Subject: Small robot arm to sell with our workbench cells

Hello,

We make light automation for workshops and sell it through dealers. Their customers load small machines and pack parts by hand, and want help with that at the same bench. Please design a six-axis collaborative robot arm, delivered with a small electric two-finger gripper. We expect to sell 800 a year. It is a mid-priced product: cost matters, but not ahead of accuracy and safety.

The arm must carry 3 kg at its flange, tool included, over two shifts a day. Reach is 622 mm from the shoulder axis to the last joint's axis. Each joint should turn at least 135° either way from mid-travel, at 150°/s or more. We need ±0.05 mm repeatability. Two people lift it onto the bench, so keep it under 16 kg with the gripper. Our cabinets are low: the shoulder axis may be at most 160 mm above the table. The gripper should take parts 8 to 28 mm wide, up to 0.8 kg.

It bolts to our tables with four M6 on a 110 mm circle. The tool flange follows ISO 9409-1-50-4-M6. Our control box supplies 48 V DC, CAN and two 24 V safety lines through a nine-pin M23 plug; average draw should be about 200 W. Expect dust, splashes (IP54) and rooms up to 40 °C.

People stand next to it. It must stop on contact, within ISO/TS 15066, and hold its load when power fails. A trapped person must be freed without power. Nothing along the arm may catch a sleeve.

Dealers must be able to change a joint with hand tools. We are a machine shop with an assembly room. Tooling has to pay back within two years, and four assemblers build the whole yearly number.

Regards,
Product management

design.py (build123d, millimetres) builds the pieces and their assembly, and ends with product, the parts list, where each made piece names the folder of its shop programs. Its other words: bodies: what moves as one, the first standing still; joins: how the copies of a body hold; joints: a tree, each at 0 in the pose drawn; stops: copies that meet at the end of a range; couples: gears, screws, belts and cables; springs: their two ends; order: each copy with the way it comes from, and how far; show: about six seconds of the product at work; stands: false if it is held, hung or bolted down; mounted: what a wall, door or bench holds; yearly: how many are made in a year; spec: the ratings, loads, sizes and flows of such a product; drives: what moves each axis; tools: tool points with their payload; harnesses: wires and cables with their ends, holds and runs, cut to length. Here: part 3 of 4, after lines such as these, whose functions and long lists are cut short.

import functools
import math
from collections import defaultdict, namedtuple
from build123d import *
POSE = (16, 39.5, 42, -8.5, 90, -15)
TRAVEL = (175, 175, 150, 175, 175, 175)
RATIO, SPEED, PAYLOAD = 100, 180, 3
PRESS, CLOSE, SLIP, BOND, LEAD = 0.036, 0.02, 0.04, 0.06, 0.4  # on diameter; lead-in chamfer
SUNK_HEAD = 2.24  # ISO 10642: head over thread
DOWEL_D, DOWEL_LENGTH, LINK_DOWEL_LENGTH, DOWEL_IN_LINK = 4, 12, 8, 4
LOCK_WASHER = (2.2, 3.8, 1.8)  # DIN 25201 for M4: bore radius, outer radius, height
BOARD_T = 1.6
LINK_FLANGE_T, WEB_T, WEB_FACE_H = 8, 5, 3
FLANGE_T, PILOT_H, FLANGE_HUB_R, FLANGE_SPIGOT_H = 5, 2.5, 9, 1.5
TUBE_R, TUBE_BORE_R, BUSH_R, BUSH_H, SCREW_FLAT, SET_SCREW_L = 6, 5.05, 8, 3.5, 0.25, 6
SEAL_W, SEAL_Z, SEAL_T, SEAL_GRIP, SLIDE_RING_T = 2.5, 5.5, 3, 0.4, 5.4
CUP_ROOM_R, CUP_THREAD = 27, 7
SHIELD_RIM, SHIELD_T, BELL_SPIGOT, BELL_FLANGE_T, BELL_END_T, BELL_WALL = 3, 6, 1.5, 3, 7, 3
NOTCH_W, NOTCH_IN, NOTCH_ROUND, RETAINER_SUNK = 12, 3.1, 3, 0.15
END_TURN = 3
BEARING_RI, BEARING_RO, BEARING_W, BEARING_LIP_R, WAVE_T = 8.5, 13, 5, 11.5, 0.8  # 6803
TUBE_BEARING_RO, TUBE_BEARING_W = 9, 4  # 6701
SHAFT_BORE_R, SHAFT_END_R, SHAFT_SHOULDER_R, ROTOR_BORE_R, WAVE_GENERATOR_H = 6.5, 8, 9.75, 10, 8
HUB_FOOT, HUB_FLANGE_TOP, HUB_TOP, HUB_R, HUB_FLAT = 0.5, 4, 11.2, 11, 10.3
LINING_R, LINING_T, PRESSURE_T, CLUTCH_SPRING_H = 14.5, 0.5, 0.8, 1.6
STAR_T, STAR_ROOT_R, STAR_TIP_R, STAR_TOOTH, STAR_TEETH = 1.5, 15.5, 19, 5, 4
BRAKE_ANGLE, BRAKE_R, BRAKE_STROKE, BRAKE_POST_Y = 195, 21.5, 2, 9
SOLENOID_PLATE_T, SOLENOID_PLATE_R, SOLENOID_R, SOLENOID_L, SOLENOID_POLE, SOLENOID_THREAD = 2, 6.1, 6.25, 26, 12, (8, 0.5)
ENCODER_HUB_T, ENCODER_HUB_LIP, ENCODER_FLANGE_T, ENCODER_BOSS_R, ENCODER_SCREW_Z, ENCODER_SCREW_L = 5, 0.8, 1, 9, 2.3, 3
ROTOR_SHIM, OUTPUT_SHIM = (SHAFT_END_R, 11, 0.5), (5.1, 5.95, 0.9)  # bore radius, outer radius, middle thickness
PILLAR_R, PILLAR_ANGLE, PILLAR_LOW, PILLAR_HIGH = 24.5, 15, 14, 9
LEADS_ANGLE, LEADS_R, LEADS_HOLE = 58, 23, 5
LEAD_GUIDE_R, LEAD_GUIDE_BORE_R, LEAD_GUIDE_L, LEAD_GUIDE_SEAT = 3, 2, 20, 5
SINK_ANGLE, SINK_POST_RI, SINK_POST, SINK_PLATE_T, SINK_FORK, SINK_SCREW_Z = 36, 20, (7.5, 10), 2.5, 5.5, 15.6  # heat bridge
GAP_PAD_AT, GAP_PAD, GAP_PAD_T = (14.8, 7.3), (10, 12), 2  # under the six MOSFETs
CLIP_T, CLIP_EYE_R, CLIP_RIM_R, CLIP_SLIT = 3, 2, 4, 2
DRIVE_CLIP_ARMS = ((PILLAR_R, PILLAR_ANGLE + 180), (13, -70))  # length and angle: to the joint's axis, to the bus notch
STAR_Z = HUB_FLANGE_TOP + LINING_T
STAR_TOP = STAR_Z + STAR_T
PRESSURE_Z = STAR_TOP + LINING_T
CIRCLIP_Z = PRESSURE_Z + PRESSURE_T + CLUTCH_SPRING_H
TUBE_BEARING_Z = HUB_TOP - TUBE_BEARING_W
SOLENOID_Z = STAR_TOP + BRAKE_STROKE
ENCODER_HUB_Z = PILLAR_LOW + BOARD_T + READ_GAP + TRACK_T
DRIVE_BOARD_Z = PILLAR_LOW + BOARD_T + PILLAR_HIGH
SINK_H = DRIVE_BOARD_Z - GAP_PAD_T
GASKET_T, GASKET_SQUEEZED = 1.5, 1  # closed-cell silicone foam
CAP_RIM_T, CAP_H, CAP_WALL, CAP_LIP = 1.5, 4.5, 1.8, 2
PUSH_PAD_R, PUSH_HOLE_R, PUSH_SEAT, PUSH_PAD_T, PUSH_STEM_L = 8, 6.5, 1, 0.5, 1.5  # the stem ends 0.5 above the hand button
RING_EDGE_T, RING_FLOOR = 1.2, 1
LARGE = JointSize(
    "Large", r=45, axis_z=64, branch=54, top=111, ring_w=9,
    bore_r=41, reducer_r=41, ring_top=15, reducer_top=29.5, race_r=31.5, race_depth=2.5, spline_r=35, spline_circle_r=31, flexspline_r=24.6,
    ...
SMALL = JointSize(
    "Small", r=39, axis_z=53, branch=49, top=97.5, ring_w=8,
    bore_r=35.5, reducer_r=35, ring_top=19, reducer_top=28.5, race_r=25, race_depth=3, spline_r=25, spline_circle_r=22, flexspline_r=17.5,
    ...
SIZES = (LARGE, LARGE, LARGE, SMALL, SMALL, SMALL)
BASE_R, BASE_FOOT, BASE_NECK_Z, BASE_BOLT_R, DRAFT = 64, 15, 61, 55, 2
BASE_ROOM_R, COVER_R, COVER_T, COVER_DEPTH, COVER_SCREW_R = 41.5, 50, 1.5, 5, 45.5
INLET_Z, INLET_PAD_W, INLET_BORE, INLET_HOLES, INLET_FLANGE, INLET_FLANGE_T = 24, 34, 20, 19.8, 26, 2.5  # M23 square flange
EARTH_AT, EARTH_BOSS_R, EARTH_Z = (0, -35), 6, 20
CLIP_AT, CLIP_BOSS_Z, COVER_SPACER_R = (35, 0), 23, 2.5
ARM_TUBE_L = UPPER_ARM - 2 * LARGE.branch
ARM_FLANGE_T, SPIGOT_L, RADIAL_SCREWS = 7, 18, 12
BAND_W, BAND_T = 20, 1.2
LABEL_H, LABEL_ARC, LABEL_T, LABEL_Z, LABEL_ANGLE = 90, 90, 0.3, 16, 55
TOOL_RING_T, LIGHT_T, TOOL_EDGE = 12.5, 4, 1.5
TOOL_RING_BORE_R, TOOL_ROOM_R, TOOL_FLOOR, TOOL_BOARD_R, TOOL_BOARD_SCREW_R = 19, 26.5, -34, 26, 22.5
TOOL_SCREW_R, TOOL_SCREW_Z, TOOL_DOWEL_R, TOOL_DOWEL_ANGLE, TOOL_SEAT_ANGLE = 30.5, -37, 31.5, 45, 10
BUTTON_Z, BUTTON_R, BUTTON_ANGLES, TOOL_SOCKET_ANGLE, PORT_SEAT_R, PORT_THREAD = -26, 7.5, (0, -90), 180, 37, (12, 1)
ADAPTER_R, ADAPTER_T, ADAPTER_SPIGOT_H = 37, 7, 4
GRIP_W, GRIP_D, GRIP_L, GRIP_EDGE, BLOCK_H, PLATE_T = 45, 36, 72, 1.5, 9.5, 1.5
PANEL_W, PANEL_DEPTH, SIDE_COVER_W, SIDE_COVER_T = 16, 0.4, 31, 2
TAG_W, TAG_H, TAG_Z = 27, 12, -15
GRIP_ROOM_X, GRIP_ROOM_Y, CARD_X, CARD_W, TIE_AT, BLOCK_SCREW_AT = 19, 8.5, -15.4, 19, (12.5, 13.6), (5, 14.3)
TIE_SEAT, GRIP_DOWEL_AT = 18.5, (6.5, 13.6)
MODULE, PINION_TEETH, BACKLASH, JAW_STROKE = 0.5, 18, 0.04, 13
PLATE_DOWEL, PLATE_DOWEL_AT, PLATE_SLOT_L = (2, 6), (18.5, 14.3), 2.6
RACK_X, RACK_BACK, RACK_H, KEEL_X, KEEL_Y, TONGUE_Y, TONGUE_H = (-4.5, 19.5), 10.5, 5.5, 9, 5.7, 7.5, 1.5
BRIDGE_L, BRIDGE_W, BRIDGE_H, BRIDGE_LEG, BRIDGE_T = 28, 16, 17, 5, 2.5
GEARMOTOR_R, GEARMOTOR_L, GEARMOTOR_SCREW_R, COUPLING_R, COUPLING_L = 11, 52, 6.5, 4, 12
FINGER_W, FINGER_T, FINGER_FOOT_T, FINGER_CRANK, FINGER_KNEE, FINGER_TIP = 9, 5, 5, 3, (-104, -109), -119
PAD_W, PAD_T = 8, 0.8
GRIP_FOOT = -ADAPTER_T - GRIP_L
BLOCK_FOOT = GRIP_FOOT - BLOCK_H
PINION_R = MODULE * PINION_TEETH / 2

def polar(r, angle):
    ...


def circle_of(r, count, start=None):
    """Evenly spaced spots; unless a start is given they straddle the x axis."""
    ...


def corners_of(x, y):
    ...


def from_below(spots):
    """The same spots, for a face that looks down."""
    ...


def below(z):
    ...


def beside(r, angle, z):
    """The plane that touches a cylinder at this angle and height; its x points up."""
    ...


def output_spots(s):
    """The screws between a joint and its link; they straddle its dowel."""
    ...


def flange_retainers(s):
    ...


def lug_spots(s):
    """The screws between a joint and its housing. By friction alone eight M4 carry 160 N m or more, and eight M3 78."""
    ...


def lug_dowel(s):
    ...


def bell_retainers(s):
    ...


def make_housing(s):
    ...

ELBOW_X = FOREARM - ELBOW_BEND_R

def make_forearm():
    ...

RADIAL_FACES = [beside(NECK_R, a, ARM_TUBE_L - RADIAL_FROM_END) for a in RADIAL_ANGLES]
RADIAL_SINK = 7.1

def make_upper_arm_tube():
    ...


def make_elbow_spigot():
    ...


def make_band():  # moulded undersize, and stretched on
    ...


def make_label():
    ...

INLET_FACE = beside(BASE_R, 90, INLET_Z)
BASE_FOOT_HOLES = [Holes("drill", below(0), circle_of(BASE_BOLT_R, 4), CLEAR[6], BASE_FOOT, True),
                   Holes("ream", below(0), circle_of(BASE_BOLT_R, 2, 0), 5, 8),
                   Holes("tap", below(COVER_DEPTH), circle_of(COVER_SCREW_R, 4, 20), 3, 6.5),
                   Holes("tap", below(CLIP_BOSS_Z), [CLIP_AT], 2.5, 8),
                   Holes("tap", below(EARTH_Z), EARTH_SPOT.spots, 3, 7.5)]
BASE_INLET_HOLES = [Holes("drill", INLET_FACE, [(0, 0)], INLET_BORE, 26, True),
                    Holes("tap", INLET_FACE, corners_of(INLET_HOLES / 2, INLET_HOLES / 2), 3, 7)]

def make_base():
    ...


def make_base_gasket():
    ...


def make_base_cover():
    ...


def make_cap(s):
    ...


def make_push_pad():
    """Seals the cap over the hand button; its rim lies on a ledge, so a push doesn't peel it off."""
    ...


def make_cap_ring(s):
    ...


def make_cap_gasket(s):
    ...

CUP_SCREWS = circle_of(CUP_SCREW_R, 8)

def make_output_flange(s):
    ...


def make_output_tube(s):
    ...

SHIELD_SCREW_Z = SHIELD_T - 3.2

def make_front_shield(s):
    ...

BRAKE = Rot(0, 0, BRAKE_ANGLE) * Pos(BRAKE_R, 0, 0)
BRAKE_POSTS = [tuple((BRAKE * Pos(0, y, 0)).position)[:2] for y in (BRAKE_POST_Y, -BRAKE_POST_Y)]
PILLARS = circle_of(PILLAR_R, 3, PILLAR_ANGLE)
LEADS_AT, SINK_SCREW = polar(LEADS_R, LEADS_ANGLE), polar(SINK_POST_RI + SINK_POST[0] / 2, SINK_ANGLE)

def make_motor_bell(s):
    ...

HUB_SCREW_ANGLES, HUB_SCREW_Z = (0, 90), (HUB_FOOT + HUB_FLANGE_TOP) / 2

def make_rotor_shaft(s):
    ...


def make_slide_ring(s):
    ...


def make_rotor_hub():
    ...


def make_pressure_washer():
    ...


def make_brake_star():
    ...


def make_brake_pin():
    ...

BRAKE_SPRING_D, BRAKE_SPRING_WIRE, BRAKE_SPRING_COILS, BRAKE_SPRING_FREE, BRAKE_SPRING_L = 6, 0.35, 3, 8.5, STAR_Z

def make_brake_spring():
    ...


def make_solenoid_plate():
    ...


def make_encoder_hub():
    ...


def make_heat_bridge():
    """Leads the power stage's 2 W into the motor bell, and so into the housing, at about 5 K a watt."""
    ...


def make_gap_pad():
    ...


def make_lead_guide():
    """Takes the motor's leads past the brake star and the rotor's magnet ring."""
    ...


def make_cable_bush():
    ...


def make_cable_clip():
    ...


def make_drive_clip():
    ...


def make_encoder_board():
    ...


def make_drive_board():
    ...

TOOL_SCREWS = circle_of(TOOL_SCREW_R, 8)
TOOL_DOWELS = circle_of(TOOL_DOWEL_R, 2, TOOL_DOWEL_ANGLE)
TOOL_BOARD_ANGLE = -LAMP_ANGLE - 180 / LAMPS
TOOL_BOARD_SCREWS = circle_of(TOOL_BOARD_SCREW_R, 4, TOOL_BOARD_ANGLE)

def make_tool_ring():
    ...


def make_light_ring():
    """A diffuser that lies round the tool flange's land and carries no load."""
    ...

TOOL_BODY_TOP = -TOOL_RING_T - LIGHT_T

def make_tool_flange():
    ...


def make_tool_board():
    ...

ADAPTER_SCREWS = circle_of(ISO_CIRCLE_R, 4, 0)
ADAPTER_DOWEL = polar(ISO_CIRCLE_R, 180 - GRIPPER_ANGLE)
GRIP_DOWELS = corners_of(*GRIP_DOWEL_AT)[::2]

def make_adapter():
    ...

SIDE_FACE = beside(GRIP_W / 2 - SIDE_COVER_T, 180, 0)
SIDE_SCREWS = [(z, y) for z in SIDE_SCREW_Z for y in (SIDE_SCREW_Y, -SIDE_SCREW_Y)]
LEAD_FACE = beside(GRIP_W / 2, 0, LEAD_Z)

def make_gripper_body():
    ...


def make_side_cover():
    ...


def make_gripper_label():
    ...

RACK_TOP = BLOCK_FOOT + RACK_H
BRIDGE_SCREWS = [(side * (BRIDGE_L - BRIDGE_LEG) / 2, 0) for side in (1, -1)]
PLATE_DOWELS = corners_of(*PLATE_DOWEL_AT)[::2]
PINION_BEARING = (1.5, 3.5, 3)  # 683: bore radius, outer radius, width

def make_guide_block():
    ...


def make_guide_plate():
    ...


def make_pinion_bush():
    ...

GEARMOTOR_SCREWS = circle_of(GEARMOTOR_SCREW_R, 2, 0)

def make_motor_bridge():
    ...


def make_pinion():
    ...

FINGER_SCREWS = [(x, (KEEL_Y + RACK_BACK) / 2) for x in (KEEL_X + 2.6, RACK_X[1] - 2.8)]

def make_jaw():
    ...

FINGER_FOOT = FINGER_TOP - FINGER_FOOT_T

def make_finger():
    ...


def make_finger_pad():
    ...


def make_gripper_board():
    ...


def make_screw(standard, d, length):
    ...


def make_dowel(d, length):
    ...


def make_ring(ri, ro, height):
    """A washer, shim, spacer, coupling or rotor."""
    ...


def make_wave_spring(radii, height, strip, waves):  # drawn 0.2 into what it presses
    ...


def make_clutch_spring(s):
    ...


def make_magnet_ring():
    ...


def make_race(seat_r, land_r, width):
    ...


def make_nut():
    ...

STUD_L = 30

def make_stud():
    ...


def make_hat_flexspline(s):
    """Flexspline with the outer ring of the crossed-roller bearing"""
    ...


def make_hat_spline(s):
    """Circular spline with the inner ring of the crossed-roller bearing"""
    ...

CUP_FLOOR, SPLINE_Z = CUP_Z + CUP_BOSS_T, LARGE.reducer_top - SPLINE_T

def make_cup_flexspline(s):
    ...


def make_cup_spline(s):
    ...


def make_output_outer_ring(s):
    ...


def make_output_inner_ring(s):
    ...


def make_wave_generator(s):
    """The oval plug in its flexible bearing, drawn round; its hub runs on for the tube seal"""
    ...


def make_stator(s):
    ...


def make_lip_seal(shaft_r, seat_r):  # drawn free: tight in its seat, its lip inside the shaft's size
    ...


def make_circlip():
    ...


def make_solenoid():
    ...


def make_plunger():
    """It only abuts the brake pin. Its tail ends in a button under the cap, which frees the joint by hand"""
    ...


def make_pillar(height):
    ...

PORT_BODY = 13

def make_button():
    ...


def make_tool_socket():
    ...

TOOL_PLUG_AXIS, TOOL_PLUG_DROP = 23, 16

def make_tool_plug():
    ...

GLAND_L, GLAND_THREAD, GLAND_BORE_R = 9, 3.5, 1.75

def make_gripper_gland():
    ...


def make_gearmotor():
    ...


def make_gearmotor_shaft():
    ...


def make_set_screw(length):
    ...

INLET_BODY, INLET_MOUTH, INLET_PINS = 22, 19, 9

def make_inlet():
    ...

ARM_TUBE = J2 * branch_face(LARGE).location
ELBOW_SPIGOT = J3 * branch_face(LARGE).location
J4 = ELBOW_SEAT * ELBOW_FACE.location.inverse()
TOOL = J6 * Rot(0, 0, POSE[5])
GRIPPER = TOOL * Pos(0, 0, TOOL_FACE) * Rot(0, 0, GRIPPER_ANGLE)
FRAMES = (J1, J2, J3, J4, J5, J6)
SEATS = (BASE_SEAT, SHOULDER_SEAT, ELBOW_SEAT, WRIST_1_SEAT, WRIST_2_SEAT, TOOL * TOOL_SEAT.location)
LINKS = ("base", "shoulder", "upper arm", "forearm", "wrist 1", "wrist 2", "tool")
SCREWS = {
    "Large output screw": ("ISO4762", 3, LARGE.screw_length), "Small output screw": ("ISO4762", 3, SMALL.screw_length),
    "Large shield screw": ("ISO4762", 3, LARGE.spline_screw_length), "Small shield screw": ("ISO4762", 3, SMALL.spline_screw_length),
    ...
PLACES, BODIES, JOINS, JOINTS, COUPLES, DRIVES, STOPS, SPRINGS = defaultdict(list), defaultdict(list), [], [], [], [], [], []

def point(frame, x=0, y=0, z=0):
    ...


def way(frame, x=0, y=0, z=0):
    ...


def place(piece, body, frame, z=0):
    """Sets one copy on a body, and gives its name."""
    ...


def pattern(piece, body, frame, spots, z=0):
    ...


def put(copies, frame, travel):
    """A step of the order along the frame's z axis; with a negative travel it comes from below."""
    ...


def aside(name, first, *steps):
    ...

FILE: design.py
def build_joint(n):
    """Places joint n. Gives the steps that build its module on the bench, bolt it to its link and house it, and those that close it once it is wired."""
    s, frame, seat, name = SIZES[n - 1], FRAMES[n - 1], SEATS[n - 1], f"J{n}"
    carried = n <= 2  # J1 and J2 ride on the link that they move
    case, link = (LINKS[n], LINKS[n - 1]) if carried else (LINKS[n - 1], LINKS[n])
    rotor, clutch, latch = f"{name} rotor", f"{name} clutch", f"{name} brake"
    rear, tube_frame = frame * Pos(0, 0, s.bell_top), frame * Rot(0, 0, -45)
    brake, bearing_z = rear * BRAKE, (s.reducer_top + SHIELD_T - BEARING_W, s.bell_top - BELL_END_T)

    def on(*copies, travel=120):
        return [put(copy, frame, travel) for copy in copies]

    # On the link at the output flange
    link_dowel = pattern("Link dowel", link, seat, [polar(s.circle_r, s.dowel_angle)], -DOWEL_IN_LINK)[0]
    flange = place(f"{s.name} output flange", link, seat)
    bush = place("Cable bush", link, seat * below(s.bush_z).location)
    tube = place(f"{s.name} output tube", link, tube_frame)
    flange_screws = pattern("Flange screw", link, seat * below(RETAINER_SUNK).location, from_below(flange_retainers(s)))
    output_screws = pattern(f"{s.name} output screw", link, seat, output_spots(s), s.ring_top)
    encoder_frame = tube_frame * Pos(0, 0, s.bell_top + ENCODER_HUB_Z)
    output_shim = place("Output shim", link, frame, s.tube_top)
    encoder_hub = place("Encoder hub", link, encoder_frame)
    output_track = place("Magnet ring", link, encoder_frame * below(0).location)
    grub_frame = encoder_frame * beside(TUBE_R - SCREW_FLAT, 0, ENCODER_SCREW_Z).location
    grub = place("Encoder set screw", link, grub_frame, ENCODER_SCREW_L)
    # The gear: a cup set on a bearing of its own in the large joints, a hat unit in the small ones
    flexspline = place(f"{s.name} flexspline", link, seat)
    spline = place(f"{s.name} circular spline", case, frame)
    if s is LARGE:
        gear = on([place("Output bearing outer ring", link, seat), place("Output bearing inner ring", case, frame)], [flexspline, spline],
                  pattern("Cup screw", link, seat, CUP_SCREWS, CUP_FLOOR))
    else:
        gear = on([flexspline, spline])
    # On the rotor
    shaft = place(f"{s.name} rotor shaft", rotor, frame)
    magnets = place(f"{s.name} rotor", rotor, frame, s.stator_z + END_TURN)
    generator = place(f"{s.name} wave generator", rotor, frame, s.reducer_top)
    tube_seal = place("Tube seal", rotor, frame * below(s.reducer_top - WAVE_GENERATOR_H).location)  # with the sealed front bearing, it keeps the grease in the gear
    inner = [place("Rotor bearing inner ring", rotor, frame, z) for z in bearing_z]
    rotor_shim = place("Rotor shim", rotor, rear, HUB_FOOT - ROTOR_SHIM[2])
    hub = place("Rotor hub", rotor, rear)
    hub_screws = [put(place("Set screw", rotor, at, SET_SCREW_L), at, 40) for at in (rear * beside(SHAFT_END_R - SCREW_FLAT, a, HUB_SCREW_Z).location for a in HUB_SCREW_ANGLES)]
    steady = [place("Tube bearing inner ring", link, rear, TUBE_BEARING_Z), place("Tube bearing outer ring", rotor, rear, TUBE_BEARING_Z)]
    star = place("Brake star", clutch, rear * Rot(0, 0, BRAKE_ANGLE + 180 / STAR_TEETH), STAR_Z)
    linings = [place("Clutch lining", clutch, rear, z) for z in (HUB_FLANGE_TOP, STAR_TOP)]
    pressure = place("Pressure washer", rotor, rear, PRESSURE_Z)
    star_springs = [place(f"{s.name} clutch spring", rotor, rear, PRESSURE_Z + PRESSURE_T - 0.2 + k * s.clutch_strip) for k in range(s.clutch_springs)]
    circlip = place("Circlip", rotor, rear, CIRCLIP_Z)
    motor_track = place("Magnet ring", rotor, rear, HUB_TOP)
    pin = place("Brake pin", latch, brake)
    plunger = place("Solenoid plunger", latch, brake, SOLENOID_Z)
    # In the housing
    housing = place("Forearm" if n == 4 else f"{s.name} housing", case, frame)
    shield = place(f"{s.name} front shield", case, frame, s.reducer_top)
    shield_screws = pattern(f"{s.name} shield screw", case, frame, circle_of(s.spline_circle_r, s.spline_screws), s.reducer_top + SHIELD_SCREW_Z)
    shield_dowel = pattern("Dowel", case, frame, lug_dowel(s), s.stator_z - DOWEL_IN_LINK)[0]
    outer = [place("Rotor bearing outer ring", case, frame, z) for z in bearing_z]
    preload = place("Wave washer", case, frame, bearing_z[1] + BEARING_W)
    bell = place(f"{s.name} motor bell", case, frame)
    bell_screws = pattern("Bell screw", case, frame, bell_retainers(s), s.web_z - RETAINER_SUNK)
    stator = place(f"{s.name} stator", case, frame, s.stator_z)
    guide = place("Lead guide", case, rear * Pos(*LEADS_AT), -LEAD_GUIDE_SEAT)
    spacers = pattern("Brake spacer", case, rear, BRAKE_POSTS)
    plate = place("Solenoid plate", case, brake, SOLENOID_Z)
    solenoid = place("Solenoid", case, brake, SOLENOID_Z)
    spring = place("Brake spring", case, brake)
    brake_screws = pattern("Brake screw", case, rear, BRAKE_POSTS, SOLENOID_Z + SOLENOID_PLATE_T)
    low = pattern("Encoder pillar", case, rear, PILLARS)
    encoder = place("Encoder board", case, rear, PILLAR_LOW)
    high = pattern("Drive pillar", case, rear, PILLARS, PILLAR_LOW + BOARD_T)
    sink = place("Heat bridge", case, rear)
    sink_screw = place("Heat bridge screw", case, rear * Pos(*SINK_SCREW), SINK_SCREW_Z)
    gap_pad = place("Gap pad", case, rear * Pos(*GAP_PAD_AT), SINK_H)
    board = place("Drive board", case, rear, DRIVE_BOARD_Z)
    clip_frame = rear * Pos(*PILLARS[0], DRIVE_BOARD_Z + BOARD_T)
    clip = place("Drive clip", case, clip_frame)
    board_screws = [place("Clip screw", case, clip_frame, CLIP_T), *pattern("Board screw", case, rear, PILLARS[1:], DRIVE_BOARD_Z + BOARD_T)]
    seal = place(f"{s.name} lip seal", case, frame, SEAL_Z)  # runs on the hardened and ground outer ring of the output bearing
    slide_ring = place(f"{s.name} slide ring", case, frame, SEAL_Z - SLIDE_RING_T)  # floats between the seal and the link
    web = frame * Pos(0, 0, s.web_z + WEB_T)
    if s is LARGE:
        housing_screws = [pattern("Housing washer", case, web, lug_spots(s)), pattern("Large housing screw", case, web, lug_spots(s), LOCK_WASHER[2])]
    else:
        housing_screws = [pattern("Housing screw", case, web, lug_spots(s))]
    cap_z = s.top + GASKET_SQUEEZED
    gasket = place(f"{s.name} cap gasket", case, frame, s.top)
    cap = place(f"{s.name} cap", case, frame, cap_z)
    push_pad = place("Push pad", case, frame * Pos(*polar(BRAKE_R, BRAKE_ANGLE)), cap_z + CAP_H - PUSH_SEAT)
    ring = place(f"{s.name} cap ring", case, frame, cap_z + CAP_RIM_T)
    cap_screws = pattern("Cap screw", case, frame, circle_of(s.cap_circle_r, 4), cap_z + CAP_RIM_T + RING_FLOOR)

    seat_copy = ("Base-1", "Large housing-1", "Forearm-1", "Small housing-1", "Small housing-2", "Tool ring-1")[n - 1]
    JOINS.extend([a, b, "press"] for a, b in ((link_dowel, seat_copy), (shield_dowel, shield), (tube, flange), (generator, shaft), (tube_seal, generator),
                                              (inner[0], shaft), (inner[1], shaft), (seal, housing)))
    JOINS.extend([a, b, "glue"] for a, b in ((bush, flange), (outer[0], shield), (magnets, shaft), (stator, bell), (steady[1], hub), (linings[0], star), (linings[1], star),
                                             (motor_track, hub), (output_track, encoder_hub), (guide, bell), (gap_pad, sink), (push_pad, cap)))
    axis = {"at": point(frame, z=(FLANGE_T + s.ring_top) / 2), "axis": way(frame, z=1)}
    JOINTS.extend([
        {"name": name, "type": "hinge", "on": LINKS[n - 1], "moves": LINKS[n], **axis, "range": [-TRAVEL[n - 1] - POSE[n - 1], TRAVEL[n - 1] - POSE[n - 1]], "after": {latch: BRAKE_STROKE}},
        {"name": rotor, "type": "hinge", "on": case, "moves": rotor, **axis},
        # The lined star slips if the pin catches it at speed: at 99 N m of a large joint and 27 of a small one, under the gear's peak
        {"name": clutch, "type": "hinge", "on": rotor, "moves": clutch, **axis, "at": point(rear, z=STAR_Z), "holds_by": [pressure, linings[1]], "after": {latch: BRAKE_STROKE}},
        {"name": latch, "type": "slide", "on": case, "moves": latch, "at": point(brake), "axis": way(frame, z=-1), "range": [0, BRAKE_STROKE]}])
    COUPLES.append({"follows": rotor, "drive": name, "ratio": RATIO if carried else -RATIO, "between": [generator, flexspline], "unit": True})
    DRIVES.append({"joint": name, "by": [stator, magnets], "rated": s.rated, "peak": s.peak, "speed": SPEED, "brake": True})
    STOPS.extend([{"joint": latch, "at": 0, "between": [pin, solenoid]}, {"joint": latch, "at": BRAKE_STROKE, "between": [plunger, solenoid]}])
    SPRINGS.append({"copy": spring, "from": [case, point(brake)], "to": [latch, point(brake, z=BRAKE_SPRING_L)]})

    stack = [
        aside(rotor, shaft, *on([inner[0], outer[0]], shield, generator, tube_seal, travel=-40), *on(magnets, [inner[1], outer[1]], shield_dowel)),
        aside(f"{name} stator", bell, *on(stator, travel=-50), *on(guide, travel=20)),
        aside(f"{name} star", star, *on(linings[0], travel=-10), *on(linings[1], travel=10)),
        aside(f"{name} hub", hub, *on(f"@{name} star", pressure, *star_springs, circlip, steady, motor_track, travel=15)),
        aside(f"{name} solenoid", plate, *on([solenoid, plunger], travel=10)),
        aside(f"{name} encoder", encoder_hub, *on(output_track, travel=-10)),
        aside(f"{name} module", flange, *gear, *on(bush, flange_screws, travel=-20), *on(tube),  # the tube swells the flexspline's pilot, so it is pressed in after the gear
              *on(f"@{rotor}", shield_screws, preload, f"@{name} stator", bell_screws, rotor_shim, f"@{name} hub"), *hub_screws,
              *on(spring, pin, spacers, f"@{name} solenoid", brake_screws, low, encoder, output_shim, f"@{name} encoder"), put(grub, grub_frame, 30),
              *on(high, sink, sink_screw, gap_pad)),
        aside(f"{name} housing", housing, *on(seal, travel=-15)),
        *on(link_dowel, f"@{name} module", output_screws, slide_ring, f"@{name} housing", *housing_screws, board, clip, board_screws)]
    return stack, [aside(f"{name} cap", cap, *on(push_pad, travel=20)), *on(gasket, f"@{name} cap", ring, cap_screws, travel=20)]


place("Base", "base", Pos())
STACKS, CLOSINGS = zip(*[build_joint(n) for n in range(1, 7)])

# Base
INLET, EARTH = INLET_FACE.location, below(EARTH_Z).location * Pos(*BASE_FOOT_HOLES[-1].spots[0])
BASE_CLIP = below(CLIP_BOSS_Z).location * Pos(*CLIP_AT) * Rot(0, 0, 160)
BOLTS = circle_of(BASE_BOLT_R, 4)
BASE_STEPS = [put(place("Inlet", "base", INLET), INLET, 40),
              put(pattern("Inlet screw", "base", INLET, BASE_INLET_HOLES[1].spots, INLET_FLANGE_T), INLET, 30),
              put(place("Cable clip", "base", BASE_CLIP), BASE_CLIP, 60),
              put(place("Clip screw", "base", BASE_CLIP, CLIP_T), BASE_CLIP, 60),
              put(place("Earth washer", "base", EARTH), EARTH, 50),
              put(place("Earth screw", "base", EARTH, 0.5), EARTH, 50)]
COVER = below(COVER_DEPTH - GASKET_SQUEEZED - COVER_T).location
STUDS = pattern("Mounting stud", "base", Pos(), BOLTS, STUD_L)
MOUNTING_STEPS = [put(place("Base gasket", "base", Pos(), COVER_DEPTH - GASKET_T), COVER, 20),
                  put(pattern("Cover spacer", "base", below(COVER_DEPTH).location, BASE_FOOT_HOLES[2].spots), COVER, 20),
                  put(place("Base cover", "base", Pos(), COVER.position.Z), COVER, 20),
                  put(pattern("Cover screw", "base", COVER, BASE_FOOT_HOLES[2].spots), COVER, 20),
                  put(STUDS, COVER, 40),
                  *[{"put": [place(piece, "base", Pos(x, y), z)], "path": [[0, 0, 20], [4 * x, 4 * y, 0]]}
                    for x, y in BOLTS for piece, z in (("Mounting washer", BASE_FOOT), ("Mounting nut", BASE_FOOT + 1.6))]]

# Upper arm
ARM_DOWELS = [pattern("Dowel", "upper arm", frame, [(LARGE.circle_r, 0)], -DOWEL_IN_LINK)[0] for frame in (ARM_TUBE, ELBOW_SPIGOT)]
ARM_CIRCLE = output_spots(LARGE)
TUBE_STEPS = [put(ARM_DOWELS[0], ARM_TUBE, 20), put(place("Upper arm tube", "upper arm", ARM_TUBE), ARM_TUBE, 20),
              put(pattern("Tube screw", "upper arm", ARM_TUBE, ARM_CIRCLE, ARM_FLANGE_T), ARM_TUBE, ARM_TUBE_L + 20)]
SPIGOT_STEPS = [put(ARM_DOWELS[1], ELBOW_SPIGOT, 20), put(place("Elbow spigot", "upper arm", ELBOW_SPIGOT), ELBOW_SPIGOT, 20),
                put(pattern("Spigot screw", "upper arm", ELBOW_SPIGOT, ARM_CIRCLE, SPIGOT_L), ELBOW_SPIGOT, 40)]
ELBOW_STEPS = [*[put(place("Radial screw", "upper arm", ARM_TUBE * face.location, (3 * SUNK_HEAD - RADIAL_SINK) / 2), ARM_TUBE * face.location, 15) for face in RADIAL_FACES],
               {"put": [place("Band", "upper arm", ARM_TUBE, ARM_TUBE_L - BAND_W)], "in_place": "threaded"},  # stretched over the wrist and worked down to its groove
               put(place("Label", "upper arm", ARM_TUBE * Rot(0, 0, LABEL_ANGLE), LABEL_Z), ARM_TUBE * beside(0, LABEL_ANGLE + LABEL_ARC / 2, 0).location, 20)]
JOINS += [[ARM_DOWELS[0], "Large housing-2", "press"], [ARM_DOWELS[1], "Large housing-3", "press"], ["Label-1", "Upper arm tube-1", "glue"]]

# Tool end
place("Tool ring", "tool", TOOL)
TOOL_BOARD = TOOL * below(-TOOL_RING_T).location
BUTTONS = [TOOL * beside(PORT_SEAT_R, a, BUTTON_Z).location for a in BUTTON_ANGLES]
TOOL_SOCKET = TOOL * beside(PORT_SEAT_R, TOOL_SOCKET_ANGLE, BUTTON_Z).location
TOOL_CLIP = TOOL_BOARD * Pos(*TOOL_BOARD_SCREWS[0], BOARD_T) * Rot(0, 0, 180 + TOOL_BOARD_ANGLE)
TOOL_BOARD_STEPS = [put(place("Tool board", "tool", TOOL_BOARD), TOOL, -20), put(place("Cable clip", "tool", TOOL_CLIP), TOOL, -20),
                    put([place("Clip screw", "tool", TOOL_CLIP, CLIP_T), *pattern("Board screw", "tool", TOOL_BOARD, TOOL_BOARD_SCREWS[1:], BOARD_T)], TOOL, -20)]
FLANGE_DOWELS = pattern("Dowel", "tool", TOOL, TOOL_DOWELS, DOWEL_IN_LINK - DOWEL_LENGTH - TOOL_RING_T)
JOINS += [*[[dowel, "Tool ring-1", "press"] for dowel in FLANGE_DOWELS], ["Light ring-1", "Tool flange-1", "glue"]]  # the ring is bedded in clear silicone
TOOL_STEPS = [put(FLANGE_DOWELS, TOOL, -20),
              aside("tool flange", place("Tool flange", "tool", TOOL), put(place("Light ring", "tool", TOOL, TOOL_BODY_TOP), TOOL, 20),
                    *[put(place("Button", "tool", frame), frame, 20) for frame in BUTTONS],
                    put(place("Tool socket", "tool", TOOL_SOCKET), TOOL_SOCKET, 20)),
              put("@tool flange", TOOL, -30),
              put(pattern("Tool screw", "tool", TOOL * below(TOOL_SCREW_Z).location, TOOL_SCREWS), TOOL, -40)]

# Gripper
JAWS = (GRIPPER, GRIPPER * Rot(0, 0, 180))
MOTOR_Z = GRIP_FOOT + BRIDGE_H
SIDE, GLAND = GRIPPER * SIDE_FACE.location, GRIPPER * LEAD_FACE.location
CARD = GRIPPER * beside(-CARD_X, 180, GRIP_FOOT + GRIP_L / 2).location
PINION_TURN = round(math.degrees(JAW_STROKE / PINION_R), 1)


def under(piece, spots, z, body="tool", frame=GRIPPER):
    """Screws that go up into the gripper, with their heads at z."""
    return put(pattern(piece, body, frame * below(z).location, from_below(spots)), GRIPPER, -SCREWS[piece][2] - 20)


GRIPPER_DOWELS = pattern("Dowel", "tool", GRIPPER, GRIP_DOWELS, DOWEL_IN_LINK - DOWEL_LENGTH - ADAPTER_T)
GUIDE_DOWELS = pattern("Plate dowel", "tool", GRIPPER, PLATE_DOWELS, BLOCK_FOOT - PLATE_T)
PADS = [frame * Pos(RACK_X[1] - FINGER_CRANK, 0) * beside(0, 180, FINGER_TIP + 1 + PAD_W / 2).location for frame in JAWS]

# The gripper goes on and comes off whole: its four tie screws are captive, and a key reaches them between the fingers
GRIPPER_STEPS = [
    aside("adapter", place("Adapter", "tool", GRIPPER), put(pattern("Adapter dowel", "tool", GRIPPER, [ADAPTER_DOWEL], -6), GRIPPER, 20), put(GRIPPER_DOWELS, GRIPPER, -20)),
    put("@adapter", GRIPPER, -20),
    under("Adapter screw", ADAPTER_SCREWS, 0.2 - ADAPTER_T),
    aside("gripper motor", [place("Gripper gearmotor", "tool", GRIPPER, MOTOR_Z), place("Gripper gearmotor shaft", "pinion", GRIPPER, MOTOR_Z)],
          put(place("Motor bridge", "tool", GRIPPER, GRIP_FOOT), GRIPPER, -20),
          under("Gearmotor screw", GEARMOTOR_SCREWS, MOTOR_Z - BRIDGE_T),
          put(place("Coupling", "pinion", GRIPPER, GRIP_FOOT + 1), GRIPPER, -20)),
    aside("gripper drive", place("Guide block", "tool", GRIPPER), put(GUIDE_DOWELS, GRIPPER, -10),
          put([place("Pinion bearing inner ring", "pinion", GRIPPER, GRIP_FOOT - PINION_BEARING[2]),
               place("Pinion bearing outer ring", "tool", GRIPPER, GRIP_FOOT - PINION_BEARING[2])], GRIPPER, 10),
          put(place("Pinion", "pinion", GRIPPER), GRIPPER, -20),
          put("@gripper motor", GRIPPER, 20),
          under("Bridge screw", BRIDGE_SCREWS, RACK_TOP),
          put([place("Jaw", f"jaw {k}", frame) for k, frame in enumerate(JAWS, 1)], GRIPPER, -15)),
    *[aside(f"finger {k}", place("Finger", f"jaw {k}", frame), put(place("Finger pad", f"jaw {k}", pad), pad, 10)) for k, (frame, pad) in enumerate(zip(JAWS, PADS), 1)],
    aside("guide plate", place("Guide plate", "tool", GRIPPER, BLOCK_FOOT - PLATE_T), put(place("Pinion bush", "tool", GRIPPER, BLOCK_FOOT), GRIPPER, 10)),
    aside("gripper", place("Gripper body", "tool", GRIPPER), put(place("Gripper gland", "tool", GLAND), GLAND, 15),
          under("Tie screw", corners_of(*TIE_AT), GRIP_FOOT + TIE_SEAT),
          put(place("Gripper board", "tool", CARD), GRIPPER, -80),
          put("@gripper drive", GRIPPER, -70),
          put("@guide plate", GRIPPER, -10),
          under("Block screw", corners_of(*BLOCK_SCREW_AT), BLOCK_FOOT - PLATE_T),
          *[put(f"@finger {k}", GRIPPER, -15) for k in (1, 2)],
          *[under("Finger screw", FINGER_SCREWS, FINGER_FOOT, f"jaw {k}", frame) for k, frame in enumerate(JAWS, 1)],
          put(place("Side cover", "tool", SIDE), SIDE, 15),
          put(pattern("Side cover screw", "tool", SIDE, SIDE_SCREWS, SIDE_COVER_T), SIDE, 15),
          put(place("Gripper label", "tool", SIDE * Pos(TAG_Z, 0), SIDE_COVER_T), SIDE, 15)),
    put("@gripper", GRIPPER, -20),
    put(place("Tool plug", "tool", TOOL_SOCKET), TOOL_SOCKET, 20)]
JOINS += [*[[dowel, "Adapter-1", "press"] for dowel in GRIPPER_DOWELS], *[[f"Finger pad-{k}", f"Finger-{k}", "glue"] for k in (1, 2)], ["Gripper label-1", "Side cover-1", "glue"]]
JOINS += [["Adapter dowel-1", "Adapter-1", "press"], ["Pinion bearing outer ring-1", "Guide block-1", "glue"], ["Pinion bearing inner ring-1", "Pinion-1", "press"],
          ["Coupling-1", "Pinion-1", "clamp"], ["Coupling-1", "Gripper gearmotor shaft-1", "clamp"],
          ["Pinion bush-1", "Guide plate-1", "press"], *[[dowel, "Guide block-1", "press"] for dowel in GUIDE_DOWELS]]
JOINTS.append({"name": "grip", "type": "hinge", "on": "tool", "moves": "pinion", "at": point(GRIPPER, z=GRIP_FOOT), "axis": way(GRIPPER, z=1), "range": [0, PINION_TURN]})
DRIVES.append({"joint": "grip", "by": ["Gripper gearmotor-1", "Gripper gearmotor shaft-1"], "rated": 0.27, "peak": 0.35, "speed": 600, "brake": True})
for k, frame in enumerate(JAWS, 1):
    JOINTS.append({"name": f"jaw {k}", "type": "slide", "on": "tool", "moves": f"jaw {k}", "at": point(frame, KEEL_X, TONGUE_Y, RACK_TOP), "axis": way(frame, x=-1), "range": [0, JAW_STROKE]})
    COUPLES.append({"follows": f"jaw {k}", "drive": "grip", "ratio": math.radians(PINION_R), "between": [f"Jaw-{k}", "Pinion-1"]})
    STOPS += [{"joint": f"jaw {k}", "at": at, "between": [f"Jaw-{k}", "Guide plate-1"]} for at in (0, JAW_STROKE)]

ORDER = [{"put": ["Base-1"]}, *BASE_STEPS, *STACKS[0], *STACKS[1], *TUBE_STEPS,
         aside("upper half", "Tool ring-1", *TOOL_BOARD_STEPS, *STACKS[5], *STACKS[4], *STACKS[3], *STACKS[2], *SPIGOT_STEPS),
         put("@upper half", ARM_TUBE, 30), *ELBOW_STEPS,
         *[step for closing in CLOSINGS for step in closing], *TOOL_STEPS, *GRIPPER_STEPS, *MOUNTING_STEPS]


# ---------------------------------------------------------------- Wiring
# 48 V, 5 A (23 A for under a second), behind a slow 8 A fuse in the control box, and CAN: by the robot cable, then by the bus harnesses from drive to drive
#     through the hollow shafts, two wires a pole as far as the tool board's 2 A fuse. A drive that sees over 54 V shorts its motor; a suppressor on each board takes the rest.
#     The bus is fine-stranded PTFE torsion wire in a sleeve: AWG20 (2500 degrees a metre), and AWG22 (3000) through J4 and J5, which ask 1900.
# 24 V, 1 A, twice, from the box's safety relay, on the bus. RELEASE is the brakes' only supply, so no motor can feed them; they lift one after another, each through
#     its fuse and two switches (socket J5, brake harness). STO lets each drive's 12 V through to its gate drivers. The stop button has the drives slow down
#     into the box's brake resistor, then cuts both wires and the 48 V, and every brake pin springs in. A watchdog on each drive does the same for its own joint.
# 12 V, 1 A: stepped down on each drive board for its gate drivers and its 5 V.
# 5 V, 0.3 A: stepped down from 12 V on each drive board for its 3.3 V logic, CAN, and the motor and output encoders (socket J4, encoder harness).
# Motors: three half bridges on each drive board, and an input for the winding's thermistor (socket J3, motor harness).
# 24 V, 1.5 A: stepped down on the tool board for its logic, the lamps and the tool socket, whose two outputs are protected switches of 0.6 A;
#     both buttons are its inputs (J3, J4). The gripper lead takes it, with RS-485, to the gripper board, whose H-bridge drives the gearmotor
#     and whose switch lifts its brake: without power the brake keeps the grip.

REARS = [frame * Pos(0, 0, s.bell_top) for frame, s in zip(FRAMES, SIZES)]
CAN_WIRE, SAFETY_WIRE = "AWG26 flex PTFE twisted pair", "AWG26 flex PTFE"
BUS = (("+48V", None, "red", 2.5), ("GND", None, "black", 2.5), ("CANH", CAN_WIRE, "yellow", 0.1), ("RELEASE", SAFETY_WIRE, "blue", 0.3),
       ("+48V", None, "red", 2.5), ("GND", None, "black", 2.5), ("CANL", CAN_WIRE, "green", 0.1), ("STO", SAFETY_WIRE, "white", 0.01))
SLIM_PINS = (".1", ".2", "_can.1", "_can.3", ".3", ".4", "_can.2", "_can.4")  # an end that passes a hollow shaft has two slim plugs, power and signals
CLIP_TO_PLUG = 23
COLOURS = ("red", "black", "white", "green", "yellow", "blue", "grey", "brown")


def socket(board, ref, **more):
    return {"board": board, "ref": ref, **more}


def terminal(copy, by, frame, at, out, **more):
    return {"on": copy, "by": by, "at": point(frame, *at), "out": way(frame, *out), **more}


def wires(nets, size, amps, first_pin=1):
    return [[net, f"a.{pin}", f"b.{pin}", f"{size} {COLOURS[pin - 1]}", amps] for pin, net in enumerate(nets.split(), first_pin)]


def covered(cover, *run):
    return {"via": list(run), "cover": cover}


def harness(name, after, a, b, run, **more):
    return {"name": name, "after": after, "ends": {"a": a, "b": b, **more.pop("ends", {})}, "runs": [["a", *run, "b"]], **more}


def down_shaft(n):
    return [point(REARS[n - 1], z=PILLAR_LOW), point(FRAMES[n - 1], z=SIZES[n - 1].tube_foot)]


def up_barrel(n):
    """From a joint's branch up along its motor."""
    s, frame = SIZES[n - 1], FRAMES[n - 1]
    return [point(frame, s.bell_r + 7, -1, s.axis_z + 4), point(frame, s.bell_r + 3.5, -1, s.bell_top + 2)]


def clip_eye(piece, n, arm=(TOOL_BOARD_SCREW_R, 0), **more):
    frame = PLACES[piece][n - 1]
    return {"by": f"{piece}-{n}", "at": point(frame, *polar(*arm), CLIP_T / 2), "along": way(frame, z=1), "row": way(frame, *polar(1, arm[1])), **more}


def bus_wires(n, *slim):
    """The wires of the bus at joint n; slim names the ends that have two plugs. The safety wires end at the last drive."""
    power = "AWG22 flex PTFE" if n in (4, 5) else "AWG20 flex PTFE"
    return [[net, *[end + (SLIM_PINS[k] if end in slim else f".{k + 1}") for end in "ab"], f"{wire or power} {colour}", amps]
            for k, (net, wire, colour, amps) in enumerate(BUS) if n < 6 or wire != SAFETY_WIRE]


def joint_bus(name, n, after, far, clip, length, via, tails):
    """The ready-made bus through joint n. It is gripped on the axis at the drive board and by a clip on the other link, so it twists between these only."""
    board, rear, fitted = f"Drive board-{n}", REARS[n - 1], f"Clip screw-{n}"
    return {"name": name, "after": after, "ends": {"a": socket(board, "J1", out=way(rear, x=1), after=fitted), "a_can": socket(board, "J6", after=fitted), **far},
            "holds": {"axis": clip_eye("Drive clip", n, DRIVE_CLIP_ARMS[0], after=fitted), "clip": clip},
            "runs": [["a", 30, point(rear, -4, 8, 32), point(rear, 0, 4, 36), "axis"], covered("sleeve", "axis", length, *down_shaft(n), *via, "clip"),
                     covered("twisted", "a_can", 21, point(rear, -6, -1, 37), "axis"), *tails],
            "wires": bus_wires(n, "a", *"b" * ("b_can" in far))}


def link_bus(name, n, to, length, *via):
    """From joint n to the drive of joint `to`: laid in that one's open branch, before joint n is put over its slim plugs."""
    return joint_bus(name, n, f"Clip screw-{to}", {"b": socket(f"Drive board-{to}", "J2")}, clip_eye("Drive clip", to, DRIVE_CLIP_ARMS[1]),
                     length, [*via, *up_barrel(to)], [covered("twisted", "clip", CLIP_TO_PLUG, "b")])


def arm_bus(name, n, out, *tail, holds=(), **more):
    """One half of the upper arm's bus. The halves are plugged together at the tube's mouth as the elbow is joined."""
    pair = terminal("Upper arm tube-1", "Micro-Fit 2x4", ARM_TUBE, (0, LARGE.bore_r - 4.5, ARM_TUBE_L - 3 * SPIGOT_L), (0, 0, out), row=way(ARM_TUBE, x=1), **more)
    return {"name": name, "after": f"Clip screw-{n}", "ends": {"a": socket(f"Drive board-{n}", "J2"), "b": pair},
            "holds": {"clip": clip_eye("Drive clip", n, DRIVE_CLIP_ARMS[1]), **dict(holds)},
            "runs": [covered("twisted", "a", CLIP_TO_PLUG, "clip"), covered("sleeve", "clip", tail[0], *up_barrel(n)[::-1], *tail[1:], "b")],
            "wires": bus_wires(n)}


def joint_wiring(n):
    s, frame, rear, board = SIZES[n - 1], FRAMES[n - 1], REARS[n - 1], f"Drive board-{n}"
    coil, guide_z = (*polar(LEADS_R - 0.5, LEADS_ANGLE), s.stator_z + s.stack + 2 * END_TURN), LEAD_GUIDE_L - LEAD_GUIDE_SEAT - 0.5
    return [
        harness(f"J{n} motor", board, terminal(f"{s.name} stator-{(n - 1) % 3 + 1}", "lead", frame, coil, (0, 0, 1), pitch=1.4, row=way(frame, *polar(1, LEADS_ANGLE + 90))),
                socket(board, "J3", fitted_in_place=True), [s.bell_top + guide_z - coil[2] + 1, point(rear, *LEADS_AT, 2), "guide", 33, point(rear, 17, 23, 24), point(rear, 16, 18, 31)],
                holds={"guide": {"by": "glue", "on": f"Lead guide-{n}", "at": point(rear, *LEADS_AT, guide_z), "along": way(rear, z=1), "after": f"Lead guide-{n}"}},
                wires=wires("WINDING GND", "AWG26 PTFE", 0.01) + wires("U V W", "AWG20 PTFE", s.amps, 4)),
        harness(f"J{n} brake", board, terminal(f"Solenoid-{n}", "lead", rear * BRAKE, (*polar(SOLENOID_R, 45), SOLENOID_Z + SOLENOID_L - 3), (*polar(1, 45), 0), pitch=1),
                socket(board, "J5"), [18], wires=wires("COIL BRAKE", "AWG28 PTFE", 0.15)),
        harness(f"J{n} encoders", f"Encoder board-{n}", socket(f"Encoder board-{n}", "J1"), socket(board, "J4", after=board),
                [23, point(rear, 11, 24, 21)], wires=wires("+5V GND SCK MISO MOSI CS1 CS2", "AWG30 PTFE", 0.1))]


# Drawn out, the service loop brings the upper arm's plug 85 mm past the tube's mouth
TAPE_Z, SERVICE_LOOP = (75, 130), [point(ARM_TUBE, *polar(36, angle), z) for angle, z in ((18, 143), (38, 125), (52, 102), (72, 92))]
INLET_REAR, PORT_REAR = (0, 0, -INLET_BODY), (0, 0, -PORT_BODY)
HARNESSES = [
    harness("Robot cable", "Base cover-1", terminal("Inlet-1", "M23", INLET, (0, 0, INLET_MOUTH - 12), (0, 0, 1), exit=[1, 0, 0]),
            {"by": "open", "at": [175, -15, 44], "out": [-1, 0, 0]}, [270, [66, 55, 17], [80, -5, 14]],
            cables=[{"kind": "power and CAN cable to the control box", "d": 11, "from": "a", "to": "b", "amps": 5}]),
    joint_bus("Base bus", 1, "Clip screw-1", {"b": terminal("Inlet-1", "solder", INLET, INLET_REAR, (0, 0, -1), pitch=2.2, row=way(INLET, y=1))},
              clip_eye("Cable clip", 1), 162, [], [covered("twisted", "clip", 58, [11, 5, 13], [3, 25, INLET_Z], "b")]),
    harness("Earth", "Earth screw-1", terminal("Inlet-1", "solder", INLET * Pos(-6, 0), INLET_REAR, (0, 0, -1)),
            terminal("Earth screw-1", "ring M3", EARTH, (0, 0, 0), (0, -1, 0), row=way(EARTH, z=1)), [70, [-8, 10, 14]], wires=[["PE", "a.1", "b.1", "1.5 mm2 green-yellow"]]),
    link_bus("Shoulder bus", 2, 1, 157),
    arm_bus("Upper arm bus", 2, -1, 120, "tape 1", 56, "tape 2", 115, *SERVICE_LOOP, mates="Elbow bus.b",
            holds={f"tape {k}": {"by": "tape", "on": "Upper arm tube-1", "at": point(ARM_TUBE, LARGE.bore_r - 2.4, 0, z), "along": way(ARM_TUBE, z=1), "after": "Tube screw-1"}
                   for k, z in enumerate(TAPE_Z, 1)}),
    arm_bus("Elbow bus", 3, 1, 130),
    link_bus("Forearm bus", 3, 4, 370, point(J4, ELBOW_X, 0, SMALL.axis_z)),
    *[link_bus(f"Wrist {n - 3} bus", n, n + 1, 132) for n in (4, 5)],
    joint_bus("Tool bus", 6, "Clip screw-6", {"b": socket("Tool board-1", "J1", out=way(TOOL_BOARD, x=1)), "b_can": socket("Tool board-1", "J5")}, clip_eye("Cable clip", 2), 108, [],
              [["clip", 45, point(TOOL_BOARD, 5, -5, 13), point(TOOL_BOARD, 17, -11, 9), "b"], covered("twisted", "clip", 22, point(TOOL_BOARD, 5, 2, 14), "b_can")]),
    *[each for n in range(1, 7) for each in joint_wiring(n)],
    harness("Tool socket", FLANGE_DOWELS[0], socket("Tool board-1", "J2"), terminal("Tool socket-1", "lead", TOOL_SOCKET, PORT_REAR, (0, 0, -1), pitch=1, row=way(TOOL_SOCKET, y=1)),
            [50, point(TOOL, -4, 10, -30), point(TOOL, -12, 14, -31)], wires=wires("+24V GND", "AWG26 PTFE", 1.5) + wires("A B DI0 DI1 DO0 DO1", "AWG26 PTFE", 0.6, 3)),
    *[harness(f"{net.capitalize()} button", FLANGE_DOWELS[0], socket("Tool board-1", f"J{k + 2}", keyed="each lies beside its button"),
              terminal(f"Button-{k}", "solder", frame, PORT_REAR, (0, 0, -1), pitch=4, row=way(frame, y=1)),
              [45, point(frame, -4, 0, -34), point(frame, -7, 6, -28)], wires=wires(f"{net} GND", "AWG28 silicone", 0.01))
      for k, (net, frame) in enumerate(zip(("DRAG", "TEACH"), BUTTONS), 1)],
    harness("Gripper lead", "Block screw-1", terminal("Tool socket-1", "M12 8", TOOL_SOCKET, (-TOOL_PLUG_DROP, 0, TOOL_PLUG_AXIS), (-1, 0, 0), drawn="Tool plug-1", after="Tool plug-1"),
            socket("Gripper board-1", "J1", fitted_in_place=True),
            [88, point(GRIPPER, 46, 26, -10), point(GRIPPER, 49, 2, -25), "gland", 9, "strip", 82, point(GRIPPER, 13, 0, -10), point(GRIPPER, 0, 0, -8.5), point(GRIPPER, -13, 0, -10), point(GRIPPER, -14, 0, -24)],
            ends={"strip": {"by": "strip", "at": point(GLAND, z=-GLAND_THREAD - 1), "along": way(GLAND, z=-1), "body": "tool"}},
            holds={"gland": {"by": "Gripper gland-1", "at": point(GLAND, z=GLAND_L / 2), "along": way(GLAND, z=-1)}},
            cables=[{"kind": "4x0.08 cable", "d": 3.4, "from": "a", "to": "strip", "cores": [[net, str(k + 1), str(k + 1), COLOURS[k], 0.3] for k, net in enumerate(("+24V", "GND", "A", "B"))]}],
            wires=[[net, a.replace("a.", "strip."), *rest] for net, a, *rest in wires("+24V GND A B", "AWG28", 0.3)]),
    harness("Gripper motor", "Block screw-1", terminal("Gripper gearmotor-1", "lead", GRIPPER, (-GEARMOTOR_R, 0, MOTOR_Z + GEARMOTOR_L - 12), (-1, 0, 0), pitch=1, row=way(GRIPPER, y=1)),
            socket("Gripper board-1", "J2"), [20], wires=wires("M1 M2 +3V3 GND QA QB +24V BRAKE", "AWG28 PTFE", 0.3)),
]

if __name__ == "__main__":
    def copies(name, piece):
        return [at * piece for at in PLACES[name]]

    def screws(name):
        return copies(name, make_screw(*SCREWS[name]))

    assembly = Compound(children=[
        *copies("Base", make_base()),  # Base
        *copies("Base cover", make_base_cover()),  # Base cover
        *copies("Base gasket", make_base_gasket()),  # Base gasket
        *copies("Cover spacer", make_ring(1.6, COVER_SPACER_R, GASKET_SQUEEZED)),  # Cover spacer
        *copies("Upper arm tube", make_upper_arm_tube()),  # Upper arm tube
        *copies("Elbow spigot", make_elbow_spigot()),  # Elbow spigot
        *copies("Band", make_band()),  # Band
        *copies("Label", make_label()),  # Label
        *copies("Forearm", make_forearm()),  # Forearm
        *copies("Large housing", make_housing(LARGE)),  # Large housing
        *copies("Large cap", make_cap(LARGE)),  # Large cap
        *copies("Large cap ring", make_cap_ring(LARGE)),  # Large cap ring
        *copies("Large cap gasket", make_cap_gasket(LARGE)),  # Large cap gasket
        *copies("Large output flange", make_output_flange(LARGE)),  # Large output flange
        *copies("Large output tube", make_output_tube(LARGE)),  # Large output tube
        *copies("Large front shield", make_front_shield(LARGE)),  # Large front shield
        *copies("Large motor bell", make_motor_bell(LARGE)),  # Large motor bell
        *copies("Large rotor shaft", make_rotor_shaft(LARGE)),  # Large rotor shaft
        *copies("Large slide ring", make_slide_ring(LARGE)),  # Large slide ring
        *copies("Large wave generator", make_wave_generator(LARGE)),  # Large wave generator
        *copies("Large stator", make_stator(LARGE)),  # Large stator
        *copies("Large lip seal", make_lip_seal(LARGE.reducer_r, LARGE.seal_r)),  # Large lip seal
        *copies("Large flexspline", make_cup_flexspline(LARGE)),  # Large flexspline
        *copies("Large circular spline", make_cup_spline(LARGE)),  # Large circular spline
        *copies("Large rotor", make_ring(ROTOR_BORE_R, LARGE.rotor_r, LARGE.stack)),  # Large rotor
        *copies("Small housing", make_housing(SMALL)),  # Small housing
        *copies("Small cap", make_cap(SMALL)),  # Small cap
        *copies("Small cap ring", make_cap_ring(SMALL)),  # Small cap ring
        *copies("Small cap gasket", make_cap_gasket(SMALL)),  # Small cap gasket
        *copies("Small output flange", make_output_flange(SMALL)),  # Small output flange
        *copies("Small output tube", make_output_tube(SMALL)),  # Small output tube
        *copies("Small front shield", make_front_shield(SMALL)),  # Small front shield
        *copies("Small motor bell", make_motor_bell(SMALL)),  # Small motor bell
        *copies("Small rotor shaft", make_rotor_shaft(SMALL)),  # Small rotor shaft
        *copies("Small slide ring", make_slide_ring(SMALL)),  # Small slide ring
        *copies("Small wave generator", make_wave_generator(SMALL)),  # Small wave generator
        *copies("Small stator", make_stator(SMALL)),  # Small stator
        *copies("Small lip seal", make_lip_seal(SMALL.reducer_r, SMALL.seal_r)),  # Small lip seal
        *copies("Small flexspline", make_hat_flexspline(SMALL)),  # Small flexspline
        *copies("Small circular spline", make_hat_spline(SMALL)),  # Small circular spline
        *copies("Small rotor", make_ring(ROTOR_BORE_R, SMALL.rotor_r, SMALL.stack)),  # Small rotor
        *copies("Push pad", make_push_pad()),  # Push pad
        *copies("Rotor hub", make_rotor_hub()),  # Rotor hub
        *copies("Brake star", make_brake_star()),  # Brake star
        *copies("Brake pin", make_brake_pin()),  # Brake pin
        *copies("Brake spring", make_brake_spring()),  # Brake spring
        *copies("Solenoid plate", make_solenoid_plate()),  # Solenoid plate
        *copies("Solenoid", make_solenoid()),  # Solenoid
        *copies("Circlip", make_circlip()),  # Circlip
        *copies("Encoder hub", make_encoder_hub()),  # Encoder hub
        *copies("Set screw", make_set_screw(SET_SCREW_L)),  # Set screw
        *copies("Encoder set screw", make_set_screw(ENCODER_SCREW_L)),  # Encoder set screw
        *copies("Rotor shim", make_ring(*ROTOR_SHIM)),  # Rotor shim
        *copies("Output shim", make_ring(*OUTPUT_SHIM)),  # Output shim
        *copies("Lead guide", make_lead_guide()),  # Lead guide
        *copies("Heat bridge", make_heat_bridge()),  # Heat bridge
        *copies("Gap pad", make_gap_pad()),  # Gap pad
        *copies("Housing washer", make_ring(*LOCK_WASHER)),  # Housing washer
        *copies("Output bearing outer ring", make_output_outer_ring(LARGE)),  # Output bearing outer ring
        *copies("Output bearing inner ring", make_output_inner_ring(LARGE)),  # Output bearing inner ring
        *copies("Tube seal", make_lip_seal(TUBE_R, SHAFT_END_R)),  # Tube seal
        *copies("Tube bearing inner ring", make_race(TUBE_R, 7.1, TUBE_BEARING_W)),  # Tube bearing inner ring
        *copies("Tube bearing outer ring", make_race(TUBE_BEARING_RO, 7.15, TUBE_BEARING_W)),  # Tube bearing outer ring
        *copies("Clutch lining", make_ring(HUB_R + 0.1, LINING_R, LINING_T)),  # Clutch lining
        *copies("Pressure washer", make_pressure_washer()),  # Pressure washer
        *copies("Solenoid plunger", make_plunger()),  # Solenoid plunger
        *copies("Drive clip", make_drive_clip()),  # Drive clip
        *copies("Cable bush", make_cable_bush()),  # Cable bush
        *copies("Cable clip", make_cable_clip()),  # Cable clip
        *copies("Encoder board", make_encoder_board()),  # Encoder board
        *copies("Drive board", make_drive_board()),  # Drive board
        *copies("Tool ring", make_tool_ring()),  # Tool ring
        *copies("Light ring", make_light_ring()),  # Light ring
        *copies("Tool flange", make_tool_flange()),  # Tool flange
        *copies("Tool board", make_tool_board()),  # Tool board
        *copies("Button", make_button()),  # Button
        *copies("Tool socket", make_tool_socket()),  # Tool socket
        *copies("Tool plug", make_tool_plug()),  # Tool plug
        *copies("Inlet", make_inlet()),  # Inlet
        *copies("Adapter", make_adapter()),  # Adapter
        *copies("Gripper body", make_gripper_body()),  # Gripper body
        *copies("Side cover", make_side_cover()),  # Side cover
        *copies("Guide block", make_guide_block()),  # Guide block
        *copies("Guide plate", make_guide_plate()),  # Guide plate
        *copies("Motor bridge", make_motor_bridge()),  # Motor bridge
        *copies("Pinion", make_pinion()),  # Pinion
        *copies("Pinion bush", make_pinion_bush()),  # Pinion bush
        *copies("Jaw", make_jaw()),  # Jaw
        *copies("Finger", make_finger()),  # Finger
        *copies("Finger pad", make_finger_pad()),  # Finger pad
        *copies("Gripper label", make_gripper_label()),  # Gripper label
        *copies("Gripper board", make_gripper_board()),  # Gripper board
        *copies("Gripper gland", make_gripper_gland()),  # Gripper gland
        *copies("Gripper gearmotor", make_gearmotor()),  # Gripper gearmotor
        *copies("Gripper gearmotor shaft", make_gearmotor_shaft()),  # Gripper gearmotor shaft
        *copies("Coupling", make_ring(PINION_BEARING[0], COUPLING_R, COUPLING_L)),  # Coupling
        *copies("Rotor bearing inner ring", make_race(BEARING_RI, 10.1, BEARING_W)),  # Rotor bearing inner ring
        *copies("Rotor bearing outer ring", make_race(BEARING_RO, 10.15, BEARING_W)),  # Rotor bearing outer ring
        *copies("Pinion bearing inner ring", make_race(PINION_BEARING[0], 1.9, PINION_BEARING[2])),  # Pinion bearing inner ring
        *copies("Pinion bearing outer ring", make_race(PINION_BEARING[1], 1.95, PINION_BEARING[2])),  # Pinion bearing outer ring
        *copies("Wave washer", make_wave_spring((10.5, 12.75), WAVE_T, 0.3, 3)),  # Wave washer
        *copies("Large clutch spring", make_clutch_spring(LARGE)),  # Large clutch spring
        *copies("Small clutch spring", make_clutch_spring(SMALL)),  # Small clutch spring
        *copies("Magnet ring", make_magnet_ring()),  # Magnet ring
        *copies("Brake spacer", make_ring(1.35, 2.25, SOLENOID_Z)),  # Brake spacer
        *copies("Encoder pillar", make_pillar(PILLAR_LOW)),  # Encoder pillar
        *copies("Drive pillar", make_pillar(PILLAR_HIGH)),  # Drive pillar
        *copies("Dowel", make_dowel(DOWEL_D, DOWEL_LENGTH)),  # Dowel
        *copies("Link dowel", make_dowel(DOWEL_D, LINK_DOWEL_LENGTH)),  # Link dowel
        *copies("Plate dowel", make_dowel(*PLATE_DOWEL)),  # Plate dowel
        *copies("Adapter dowel", make_dowel(6, 12)),  # Adapter dowel
        *copies("Earth washer", make_ring(1.6, 3, 0.5)),  # Earth washer
        *copies("Mounting stud", make_stud()),  # Mounting stud
        *copies("Mounting washer", make_ring(3.2, 6, 1.6)),  # Mounting washer
        *copies("Mounting nut", make_nut()),  # Mounting nut
        *screws("Large output screw"),  # Large output screw
        *screws("Small output screw"),  # Small output screw
        *screws("Large shield screw"),  # Large shield screw
        *screws("Small shield screw"),  # Small shield screw
        *screws("Cup screw"),  # Cup screw
        *screws("Flange screw"),  # Flange screw
        *screws("Bell screw"),  # Bell screw
        *screws("Large housing screw"),  # Large housing screw
        *screws("Housing screw"),  # Housing screw
        *screws("Heat bridge screw"),  # Heat bridge screw
        *screws("Brake screw"),  # Brake screw
        *screws("Board screw"),  # Board screw
        *screws("Clip screw"),  # Clip screw
        *screws("Cap screw"),  # Cap screw
        *screws("Tube screw"),  # Tube screw
        *screws("Spigot screw"),  # Spigot screw
        *screws("Radial screw"),  # Radial screw
        *screws("Cover screw"),  # Cover screw
        *screws("Inlet screw"),  # Inlet screw
        *screws("Earth screw"),  # Earth screw
        *screws("Tool screw"),  # Tool screw
        *screws("Adapter screw"),  # Adapter screw
        *screws("Tie screw"),  # Tie screw
        *screws("Side cover screw"),  # Side cover screw
        *screws("Block screw"),  # Block screw
        *screws("Bridge screw"),  # Bridge screw
        *screws("Gearmotor screw"),  # Gearmotor screw
        *screws("Finger screw"),  # Finger screw
    ])


def made(name, material, finish, **more):
    return {name: {"folder": name.lower().replace(" ", "_"), "material": material, "finish": finish, **more}}


def bought(name, what, finish, material, grams, **more):
    return {name: {"bought": what, "finish": finish, "material": material, "grams": grams, **more}}


def thread(male, d, pitch, z0, z1, spot=(0, 0)):
    return {"male": male, "d": d, "pitch": pitch, "from": [*spot, z0], "to": [*spot, z1]}


WHITE, SILVER, GRAPHITE, BLACK = "#f1f0ec paint", "anodised aluminium", "#2b2d2c anodised", "#161718 anodised"


# The gear maker's option for hollow shafts: no Oldham coupling, and the plug bored to order (to 17 in size 14, to 23 in size 20)
GENERATOR = f"one-piece wave generator to order, bored {2 * SHAFT_END_R} H6, hub 20 x {WAVE_GENERATOR_H + SEAL_T + LEAD:g}"
CUP_GEAR = f"strain wave reducer set CSG-20-{RATIO}-2A-SP, {GENERATOR}"
HAT_GEAR = f"strain wave reducer SHG-14-{RATIO}-2SO-SP with crossed-roller bearing, {GENERATOR}"
OUTPUT_BEARING = (f"sealed crossed-roller bearing {2 * CUP_ROOM_R} x {2 * LARGE.reducer_r} x {SPLINE_Z - FLANGE_T:g}, SHF type with mounting holes to order, preloaded, class P4, "
                  f"3.5 mm rollers on {2 * LARGE.race_r:g}, static rating 8 kN and 250 N m of tilt")
ROTOR_BEARING, TUBE_BEARING = "sealed ball bearing 6803-2RS, 17 x 26 x 5", "ball bearing 6701-ZZ, 12 x 18 x 4"
GEARMOTOR = f"DC gear motor {2 * GEARMOTOR_R} mm, planetary 53:1, with encoder and power-off brake, 24 V 5 W"
